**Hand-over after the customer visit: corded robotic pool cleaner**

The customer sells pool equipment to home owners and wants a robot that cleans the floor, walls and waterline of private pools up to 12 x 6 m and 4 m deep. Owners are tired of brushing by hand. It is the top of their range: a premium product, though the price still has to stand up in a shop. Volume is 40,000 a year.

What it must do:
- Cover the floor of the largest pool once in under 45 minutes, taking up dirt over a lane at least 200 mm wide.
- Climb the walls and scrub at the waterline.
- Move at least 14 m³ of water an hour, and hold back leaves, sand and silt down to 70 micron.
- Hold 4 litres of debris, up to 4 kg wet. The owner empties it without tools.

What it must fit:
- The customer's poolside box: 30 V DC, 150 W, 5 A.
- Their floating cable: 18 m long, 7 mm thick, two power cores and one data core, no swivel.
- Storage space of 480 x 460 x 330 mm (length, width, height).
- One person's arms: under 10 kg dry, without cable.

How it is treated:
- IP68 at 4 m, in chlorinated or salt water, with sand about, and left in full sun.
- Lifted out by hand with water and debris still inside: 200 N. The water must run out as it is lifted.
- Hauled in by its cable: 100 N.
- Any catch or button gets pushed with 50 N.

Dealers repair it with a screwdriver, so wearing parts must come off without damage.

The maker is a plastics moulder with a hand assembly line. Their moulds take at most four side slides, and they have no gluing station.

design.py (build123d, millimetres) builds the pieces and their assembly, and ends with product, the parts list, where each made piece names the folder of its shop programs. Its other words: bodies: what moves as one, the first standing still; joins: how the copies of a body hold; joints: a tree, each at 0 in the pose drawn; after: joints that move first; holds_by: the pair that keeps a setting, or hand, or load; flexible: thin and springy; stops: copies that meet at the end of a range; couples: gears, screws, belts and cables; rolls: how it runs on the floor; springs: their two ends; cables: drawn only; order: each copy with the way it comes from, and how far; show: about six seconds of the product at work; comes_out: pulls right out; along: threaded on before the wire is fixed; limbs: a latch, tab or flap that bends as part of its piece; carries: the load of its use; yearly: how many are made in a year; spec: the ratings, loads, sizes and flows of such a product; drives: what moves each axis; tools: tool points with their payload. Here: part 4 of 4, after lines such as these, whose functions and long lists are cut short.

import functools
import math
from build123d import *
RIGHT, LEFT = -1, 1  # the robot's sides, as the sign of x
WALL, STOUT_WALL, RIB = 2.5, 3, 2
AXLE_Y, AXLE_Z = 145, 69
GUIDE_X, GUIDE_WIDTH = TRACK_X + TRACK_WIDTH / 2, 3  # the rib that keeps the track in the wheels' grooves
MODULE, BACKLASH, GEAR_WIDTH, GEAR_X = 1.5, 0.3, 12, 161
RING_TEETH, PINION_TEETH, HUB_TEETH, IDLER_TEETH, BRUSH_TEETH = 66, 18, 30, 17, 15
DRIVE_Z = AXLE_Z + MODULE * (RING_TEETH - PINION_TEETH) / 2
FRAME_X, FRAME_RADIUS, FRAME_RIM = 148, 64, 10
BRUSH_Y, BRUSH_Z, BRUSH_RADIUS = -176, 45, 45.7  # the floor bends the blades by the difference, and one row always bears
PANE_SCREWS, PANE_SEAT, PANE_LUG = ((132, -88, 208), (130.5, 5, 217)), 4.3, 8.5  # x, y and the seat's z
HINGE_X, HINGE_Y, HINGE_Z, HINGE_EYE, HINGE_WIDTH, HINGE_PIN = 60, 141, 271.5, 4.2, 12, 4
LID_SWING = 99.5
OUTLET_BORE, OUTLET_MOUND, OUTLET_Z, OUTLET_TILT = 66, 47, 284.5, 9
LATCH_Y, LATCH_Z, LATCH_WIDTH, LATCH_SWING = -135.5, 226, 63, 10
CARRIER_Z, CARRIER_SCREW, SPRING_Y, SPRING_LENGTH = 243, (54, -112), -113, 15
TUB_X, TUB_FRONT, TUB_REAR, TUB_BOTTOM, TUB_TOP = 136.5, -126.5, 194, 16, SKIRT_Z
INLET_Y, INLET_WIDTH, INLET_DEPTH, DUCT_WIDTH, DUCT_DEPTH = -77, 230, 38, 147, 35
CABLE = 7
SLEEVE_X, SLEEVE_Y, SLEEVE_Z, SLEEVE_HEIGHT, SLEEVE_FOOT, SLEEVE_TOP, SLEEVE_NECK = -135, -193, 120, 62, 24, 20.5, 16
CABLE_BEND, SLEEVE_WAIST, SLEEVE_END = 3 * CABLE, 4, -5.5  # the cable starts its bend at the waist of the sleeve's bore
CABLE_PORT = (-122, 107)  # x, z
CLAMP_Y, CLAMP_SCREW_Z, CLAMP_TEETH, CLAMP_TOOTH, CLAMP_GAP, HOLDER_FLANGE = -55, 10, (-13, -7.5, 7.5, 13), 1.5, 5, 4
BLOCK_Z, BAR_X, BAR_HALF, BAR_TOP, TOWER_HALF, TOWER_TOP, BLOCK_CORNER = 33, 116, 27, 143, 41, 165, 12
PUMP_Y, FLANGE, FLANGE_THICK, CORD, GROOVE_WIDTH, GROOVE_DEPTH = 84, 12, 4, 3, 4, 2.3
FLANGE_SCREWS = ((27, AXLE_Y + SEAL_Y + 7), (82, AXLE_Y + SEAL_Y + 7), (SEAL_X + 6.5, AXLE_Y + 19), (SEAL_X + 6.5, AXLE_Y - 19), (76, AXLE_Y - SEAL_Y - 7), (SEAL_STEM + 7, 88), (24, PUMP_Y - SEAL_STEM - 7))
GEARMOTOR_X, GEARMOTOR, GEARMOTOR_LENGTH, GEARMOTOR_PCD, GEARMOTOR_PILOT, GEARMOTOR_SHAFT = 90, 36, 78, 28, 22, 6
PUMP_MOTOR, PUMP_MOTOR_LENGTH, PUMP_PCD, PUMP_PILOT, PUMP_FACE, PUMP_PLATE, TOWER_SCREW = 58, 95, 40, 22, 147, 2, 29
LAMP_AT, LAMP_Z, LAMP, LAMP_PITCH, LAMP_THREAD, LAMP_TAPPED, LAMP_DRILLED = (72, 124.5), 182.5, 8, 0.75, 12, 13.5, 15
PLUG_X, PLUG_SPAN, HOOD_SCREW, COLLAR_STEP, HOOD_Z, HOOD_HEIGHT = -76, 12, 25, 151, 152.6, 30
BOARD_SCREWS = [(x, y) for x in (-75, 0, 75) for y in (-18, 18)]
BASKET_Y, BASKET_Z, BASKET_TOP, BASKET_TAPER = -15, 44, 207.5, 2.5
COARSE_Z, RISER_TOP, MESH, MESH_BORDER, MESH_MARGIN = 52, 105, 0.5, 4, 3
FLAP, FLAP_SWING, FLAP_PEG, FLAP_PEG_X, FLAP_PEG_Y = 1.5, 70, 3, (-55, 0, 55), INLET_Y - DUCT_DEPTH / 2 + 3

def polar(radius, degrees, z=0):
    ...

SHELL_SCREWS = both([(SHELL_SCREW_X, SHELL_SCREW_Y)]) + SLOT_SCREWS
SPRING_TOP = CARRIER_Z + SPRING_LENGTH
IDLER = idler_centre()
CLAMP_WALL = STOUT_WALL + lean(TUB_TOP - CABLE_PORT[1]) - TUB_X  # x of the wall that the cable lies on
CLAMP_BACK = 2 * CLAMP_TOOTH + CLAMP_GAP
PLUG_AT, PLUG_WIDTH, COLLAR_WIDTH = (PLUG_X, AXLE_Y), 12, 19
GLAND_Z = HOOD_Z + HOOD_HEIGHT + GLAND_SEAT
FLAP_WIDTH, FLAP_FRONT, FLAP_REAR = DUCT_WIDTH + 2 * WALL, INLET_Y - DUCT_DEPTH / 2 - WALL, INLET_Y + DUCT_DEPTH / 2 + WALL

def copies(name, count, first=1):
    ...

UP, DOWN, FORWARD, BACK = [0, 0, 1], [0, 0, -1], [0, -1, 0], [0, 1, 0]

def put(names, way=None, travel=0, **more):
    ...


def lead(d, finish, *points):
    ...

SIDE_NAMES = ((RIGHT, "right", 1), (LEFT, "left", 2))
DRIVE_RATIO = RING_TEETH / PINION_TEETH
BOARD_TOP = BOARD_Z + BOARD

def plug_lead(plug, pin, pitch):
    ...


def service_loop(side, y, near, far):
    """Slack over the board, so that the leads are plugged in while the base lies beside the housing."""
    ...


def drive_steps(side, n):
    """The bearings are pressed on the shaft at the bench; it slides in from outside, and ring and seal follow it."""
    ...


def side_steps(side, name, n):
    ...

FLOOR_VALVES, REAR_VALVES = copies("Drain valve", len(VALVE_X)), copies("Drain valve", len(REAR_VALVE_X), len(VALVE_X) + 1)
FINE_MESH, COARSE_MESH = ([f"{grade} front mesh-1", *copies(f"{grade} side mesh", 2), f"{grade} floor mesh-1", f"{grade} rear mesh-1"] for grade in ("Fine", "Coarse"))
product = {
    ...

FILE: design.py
    "joints": [
        *[{"name": f"{name} {joint}", "type": "hinge", "on": "chassis", "moves": f"{name} {body}", "at": [side * x, y, z], "axis": [1, 0, 0]} for side, name, _ in SIDE_NAMES for joint, body, x, y, z in (
            ("track", "drive wheel", GUIDE_X, AXLE_Y, AXLE_Z), ("front wheel", "front wheel", GUIDE_X, -AXLE_Y, AXLE_Z), ("pinion", "pinion", BAR_X + 3, AXLE_Y, DRIVE_Z),
            ("idler", "idler", GEAR_X + 6, *IDLER), ("brush", "brush", FRAME_X + 7, BRUSH_Y, BRUSH_Z))],
        {"name": "impeller", "type": "hinge", "on": "chassis", "moves": "impeller", "at": [0, PUMP_Y, PUMP_FACE], "axis": UP},
        {"name": "lid", "type": "hinge", "on": "chassis", "moves": "lid", "at": [0, HINGE_Y, HINGE_Z], "axis": [-1, 0, 0], "range": [0, LID_SWING], "after": {"latch": LATCH_SWING}},
        {"name": "latch", "type": "hinge", "on": "lid", "moves": "latch", "at": [0, LATCH_Y, LATCH_Z], "axis": [-1, 0, 0], "range": [0, LATCH_SWING]},
        {"name": "canister", "type": "slide", "on": "chassis", "moves": "canister", "at": [0, INLET_Y, BASKET_Z], "axis": UP, "range": [0, 230], "comes_out": True, "holds_by": "hand",
         "after": {"latch": LATCH_SWING, "lid": LID_SWING}},
    ],
    "stops": [{"joint": "lid", "at": 0, "between": ["Lid-1", "Left pane-1"]}, {"joint": "lid", "at": LID_SWING, "between": ["Lid-1", "Bay liner-1"]},
              {"joint": "latch", "at": 0, "between": ["Latch-1", "Latch carrier-1"]}, {"joint": "latch", "at": LATCH_SWING, "between": ["Latch-1", "Latch carrier-1"]},
              {"joint": "canister", "at": 0, "between": ["Fine basket-1", "Chassis tub-1"]}],
    "couples": [couple for _, name, n in SIDE_NAMES for couple in (
        {"follows": f"{name} pinion", "drive": f"{name} track", "ratio": DRIVE_RATIO, "between": [f"Pinion-{n}", f"Drive wheel-{n}"]},
        {"follows": f"{name} front wheel", "drive": f"{name} track", "between": [f"Front wheel-{n}", f"Drive wheel-{n}"], "belt": f"Track-{n}"},
        {"follows": f"{name} idler", "drive": f"{name} front wheel", "ratio": -HUB_TEETH / IDLER_TEETH, "between": [f"Idler gear-{n}", f"Front wheel-{n}"]},
        {"follows": f"{name} brush", "drive": f"{name} idler", "ratio": -IDLER_TEETH / BRUSH_TEETH, "between": [f"Brush gear-{n}", f"Idler gear-{n}"]})],

    "drives": [*[{"joint": f"{name} track", "by": [f"Gearmotor-{n}", f"Gearmotor output-{n}"], "rated": 3.5, "peak": 5.5, "speed": 160, "brake": False} for _, name, n in SIDE_NAMES],
               {"joint": "impeller", "by": ["Pump motor-1", "Pump rotor-1"], "rated": 0.28, "peak": 0.4, "speed": 16800, "brake": False}],
    "rolls": {"along": FORWARD, "wheels": [[f"{name} track", f"Drive wheel-{n}"] for _, name, n in SIDE_NAMES]},
    "limbs": [{"name": "flap", "of": "Inlet flap-1", "box": [[-FLAP_WIDTH / 2 - 1, FLAP_PEG_Y + 3, RISER_TOP - 1], [FLAP_WIDTH / 2 + 1, FLAP_REAR + 1, RISER_TOP + FLAP + 1]],
               "at": [0, FLAP_PEG_Y + 3, RISER_TOP + FLAP], "axis": [1, 0, 0], "range": [0, FLAP_SWING]}],
    "springs": [{"copy": "Latch spring-1", "from": ["lid", [0, SPRING_Y, CARRIER_Z]], "to": ["latch", [0, SPRING_Y, SPRING_TOP]]}],
    # Supply: 30 V DC, 5 A from the poolside box, which trips on overload and whose stop button cuts it; floating cable, socket, J1.
    # 30 V behind fuse F1, 2.5 A: surge diode, H-bridge U3 and J2 to the right gearmotor, U4 and J3 to the left (24 V by pulsing, 0.9 A each, limited to 1.2 A), and U1.
    # 30 V behind fuse F2, 5 A: Q1 and J4 to the pump motor (3.3 A), which has a thermal cut-out. U2 reads the three shunts, and throttles the pump to keep the sum under 5 A.
    # 3.3 V rail, from U1, 40 mA: controller U2, gyroscope and accelerometer U5, whose thermometer stops a hot block, and the lamp on J5 through Q2.
    # Data: the box pulls the third core up to 30 V, Q3 or the box pulls it down, and U2 listens through a divider, so that the 1.5 V drop of the return core does no harm.
    # The cable's crimped cores are threaded through sleeve, holder, tub, gland, washer and hood, and then clicked into the plug.
    # The cable runs on from the sleeve for 18 m to the box; it is drawn from the sleeve inward only
    "cables": [
        lead(CABLE, "#3b6f9e rubber", ((SLEEVE_X, SLEEVE_Y, SLEEVE_Z + SLEEVE_HEIGHT - 12), DOWN),
             *[((SLEEVE_X, SLEEVE_Y + CABLE_BEND * (1 - p.X), SLEEVE_Z + SLEEVE_WAIST - CABLE_BEND * p.Y), (0, p.Y, -p.X)) for p in (polar(1, angle) for angle in (0, 45, 90))],
             *[((CABLE_PORT[0], TUB_FRONT + y, CABLE_PORT[1]), BACK) for y in (0, 4)], *[((CLAMP_WALL + CLAMP_BACK / 2, CLAMP_Y + y, CABLE_PORT[1]), BACK) for y in (-16, 16)],
             ((-122, 55, 107), BACK), ((-116, 108, 152), (0, 0.6, 0.8)), ((PLUG_X - 42, AXLE_Y - 3, 205), (0, 0.25, 1)), ((PLUG_X - 22, AXLE_Y + 3, 233), (1, 0, 0)),
             ((*PLUG_AT, GLAND_Z + 25), DOWN), ((*PLUG_AT, BAR_TOP + 21), DOWN)),
        *[lead(1.8, colour, plug_lead("J1", pin, 3.96), *service_loop(LEFT, AXLE_Y - 6 - 3 * pin, -42, 0), ((PLUG_X + 7 * pin + 30, AXLE_Y - 19 - 2 * pin, BOARD_TOP + 36), (-1, 0, 0)),
               ((PLUG_X + 7 * pin + 8, AXLE_Y - 21.5, 100), UP), ((PLUG_X + 7 * pin + 4, AXLE_Y - 14, 124), (-0.2, 0.6, 1)), ((PLUG_X + 7 * pin, AXLE_Y, BAR_TOP - 10), UP))
          for pin, colour in ((1, "red rubber"), (0, "black rubber"), (-1, "yellow rubber"))],
        *[lead(1.4, colour, plug_lead(plug, pin, 2.5), *service_loop(side, AXLE_Y + 15 + 4 * pin, side * 30, side * 90), ((side * 22, AXLE_Y + 26 * pin, BOARD_TOP + 39), (-side, 0, 0)),
               ((side * 7, AXLE_Y + 26 * pin, 94), UP), ((side * (GEARMOTOR_X - GEARMOTOR_LENGTH - 1), AXLE_Y + 26 * pin, DRIVE_Z), (side * 0.5, 0, 1)))
          for side, plug in ((RIGHT, "J2"), (LEFT, "J3")) for pin, colour in ((-0.5, "red rubber"), (0.5, "black rubber"))],
        *[lead(1.8, colour, plug_lead("J4", pin, 3.96), *service_loop(LEFT, AXLE_Y - 4 + 5 * pin, 72, 95), ((40 + 6 * pin, AXLE_Y - 8 + 5 * pin, 74), (-1, -0.3, -0.2)),
               ((18 * pin + 6, AXLE_Y - 26, 52), (-0.3, -1, -0.8)), ((18 * pin, PUMP_Y + 18, PUMP_FACE - PUMP_MOTOR_LENGTH - 6), FORWARD))
          for pin, colour in ((-0.5, "red rubber"), (0.5, "black rubber"))],
        *[lead(1, colour, plug_lead("J5", pin, 2.5), *service_loop(LEFT, AXLE_Y - 18 + 3 * pin, 30, 96), ((LAMP_AT[0] + 2 * pin, LAMP_AT[1] - 1, DRIVE_Z - 12), UP),
               ((LAMP_AT[0] + 2 * pin, LAMP_AT[1] - 1, DRIVE_Z + 5), UP), ((LAMP_AT[0] + 2 * pin, LAMP_AT[1], LAMP_Z - LAMP_THREAD), UP))
          for pin, colour in ((-0.5, "white rubber"), (0.5, "black rubber"))],
    ],
    "order": [
        put("Chassis tub-1"), put(FLOOR_VALVES, DOWN, 20),
        {"group": "inlet", "steps": [put("Inlet plate-1"), put("Scraper lip-1", UP, 20)]}, put("@inlet", DOWN, 15), put(copies("Inlet screw", 4), DOWN, 25),
        {"group": "cable entry", "steps": [put("Cable holder-1"), put("Cable sleeve-1", UP, 20)]}, put("@cable entry", FORWARD, 85), put(copies("Holder screw", 2), BACK, 20),
        {"group": "motor block", "steps": [
            put("Motor housing-1"), put("Cable socket-1", UP, 30),
            {"group": "pump motor", "steps": [put(["Pump motor-1", "Pump rotor-1"]), put("Pump plate-1", UP, 75), put(copies("Pump motor screw", 4), UP, 75),
                                              put("Seal carrier-1", UP, 75), put("Pump seal-1", UP, 50), put("Carrier O-ring-1", UP, 60)]},
            put("@pump motor", DOWN, 190), put(copies("Pump plate screw", 4), DOWN, 130), put("Canister lamp-1", UP, 20),
            *drive_steps(RIGHT, 1), *drive_steps(LEFT, 2),
            {"group": "base", "steps": [put("Motor base-1"), put("Control board-1", UP, 15), put(copies("Board screw", len(BOARD_SCREWS)), UP, 15), put("Housing O-ring-1", UP, 20)]},
            put("@base", DOWN, 100), put(copies("Flange screw", 2 * len(FLANGE_SCREWS)), UP, 160),  # the shut block is tested for leaks
            put("Impeller-1", UP, 25), put("Impeller screw-1", UP, 15), put("Pump cage-1", UP, 55), put(copies("Cage screw", 4), UP, 70)]},
        put("@motor block", UP, 135), put(copies("Block screw", 4), DOWN, 25), put(REAR_VALVES, BACK, 20), put(copies("Slot cover", 2), UP, 45),
        put("Hood O-ring-1", UP, 15), put("Cable plug-1", UP, 20), put("Plug hood-1", UP, 25), put(copies("Hood screw", 2), UP, 45), put("Gland washer-1", UP, 15), put("Cable gland-1", UP, 15),
        put("Cable clamp-1", [1, 0, 0], 15), put(copies("Clamp screw", 2), [1, 0, 0], 25),
        {"group": "brush", "steps": [put("Brush support-1"), *[step for side, _, n in SIDE_NAMES for step in (put(f"Brush core-{n}", [side, 0, 0], 15), put(f"Brush mat-{n}", [side, 0, 0], 150))]]},
        put("@brush", DOWN, 95), put(copies("Support screw", 2), UP, 70), put(copies("Float", 2), UP, 25),
        {"group": "top", "steps": [
            put("Shell-1"), put("Handle-1", UP, 60), put(["Right band-1", "Left band-1"], UP, 110), put(copies("Handle screw", 2), DOWN, 70), put("Bay liner-1", UP, 60), put(copies("Liner screw", 2), DOWN, 120),
            put(["Right pane-1", "Left pane-1"], UP, 80), put(copies("Pane screw", 2 * len(PANE_SCREWS)), DOWN, 90), put("Flow guide-1", UP, 85), put(copies("Guide screw", 2), UP, 85),
            {"group": "canister", "steps": [
                put("Fine basket-1"), put(FINE_MESH, in_place="poured"),  # the mesh is laid in the mould and the frame is shot round it
                {"group": "coarse filter", "steps": [put("Coarse basket-1"), put(COARSE_MESH, in_place="poured"), put("Inlet flap-1", UP, 110)]}, put("@coarse filter", UP, 165),
                {"group": "canister cover", "steps": [put("Canister cover-1"), put("Canister handle-1", UP, 35), put(copies("Grip screw", 2), DOWN, 40)]}, put("@canister cover", UP, 40)]},
            put("@canister", UP, 250),
            {"group": "lid", "steps": [
                put("Lid-1"), put(copies("Hinge leaf", 2), DOWN, 30), put(copies("Leaf screw", 4), DOWN, 30),
                {"group": "latch", "steps": [put("Latch-1"), put("Button-1", UP, 15), put("Latch carrier-1", BACK, 50), put("Latch pin-1", [1, 0, 0], 75), put("Latch spring-1", BACK, 20)]},
                put("@latch", DOWN, 90), put(copies("Carrier screw", 2), DOWN, 60)]},
            put("@lid", path=[[0, -4, 0], [0, 0, 110]]), *[put(f"Hinge pin-{n}", path=[[-side * 25, 0, 0], [0, 20, 0], [0, 0, 30]]) for side, _, n in SIDE_NAMES],
            put("Rear arch-1", UP, 40), put(copies("Arch screw", 2), DOWN, 120)]},
        put("@top", UP, 250), *side_steps(*SIDE_NAMES[0]), *side_steps(*SIDE_NAMES[1]), put(copies("Shell screw", len(SHELL_SCREWS)), DOWN, 150),
    ],
    "show": [{"move": {"flap": FLAP_SWING, "impeller": 720}, "seconds": 0.5, "steady": True}, {"move": {"roll": 350, "impeller": 3600}, "seconds": 2.5, "steady": True},
             {"move": {"flap": 0, "latch": LATCH_SWING}, "seconds": 0.5}, {"move": {"lid": LID_SWING}, "seconds": 1.2}, {"move": {"canister": 200}, "seconds": 1.3}],
    "carries": [{"on": ["Coarse basket-1"], "newtons": 40}],
    "tools": [{"on": "Coarse basket-1", "at": [0, BASKET_Y, COARSE_Z + WALL], "payload_kg": 4}],
    "spec": {"size": [430, 400, 300], "grams": 8000, "volts": 30, "watts": 150, "ip": 68,
             # lifted out by the handle with debris and water in it; hauled in by the cable; a hard push on the button
             "loads": [{"on": "Handle-1", "newtons": 200, "way": [0, -0.95, 0.3]}, {"on": "Cable holder-1", "newtons": 100, "way": UP, "at": [SLEEVE_X, SLEEVE_Y, SLEEVE_Z]}, {"joint": "latch", "newtons": 50}],
             "flows": [{"of": "water", "bar": 0.1, "in": [0, INLET_Y, TUB_BOTTOM + 4], "out": [0, PUMP_Y, OUTLET_Z], "open": {"flap": FLAP_SWING}}]},
}
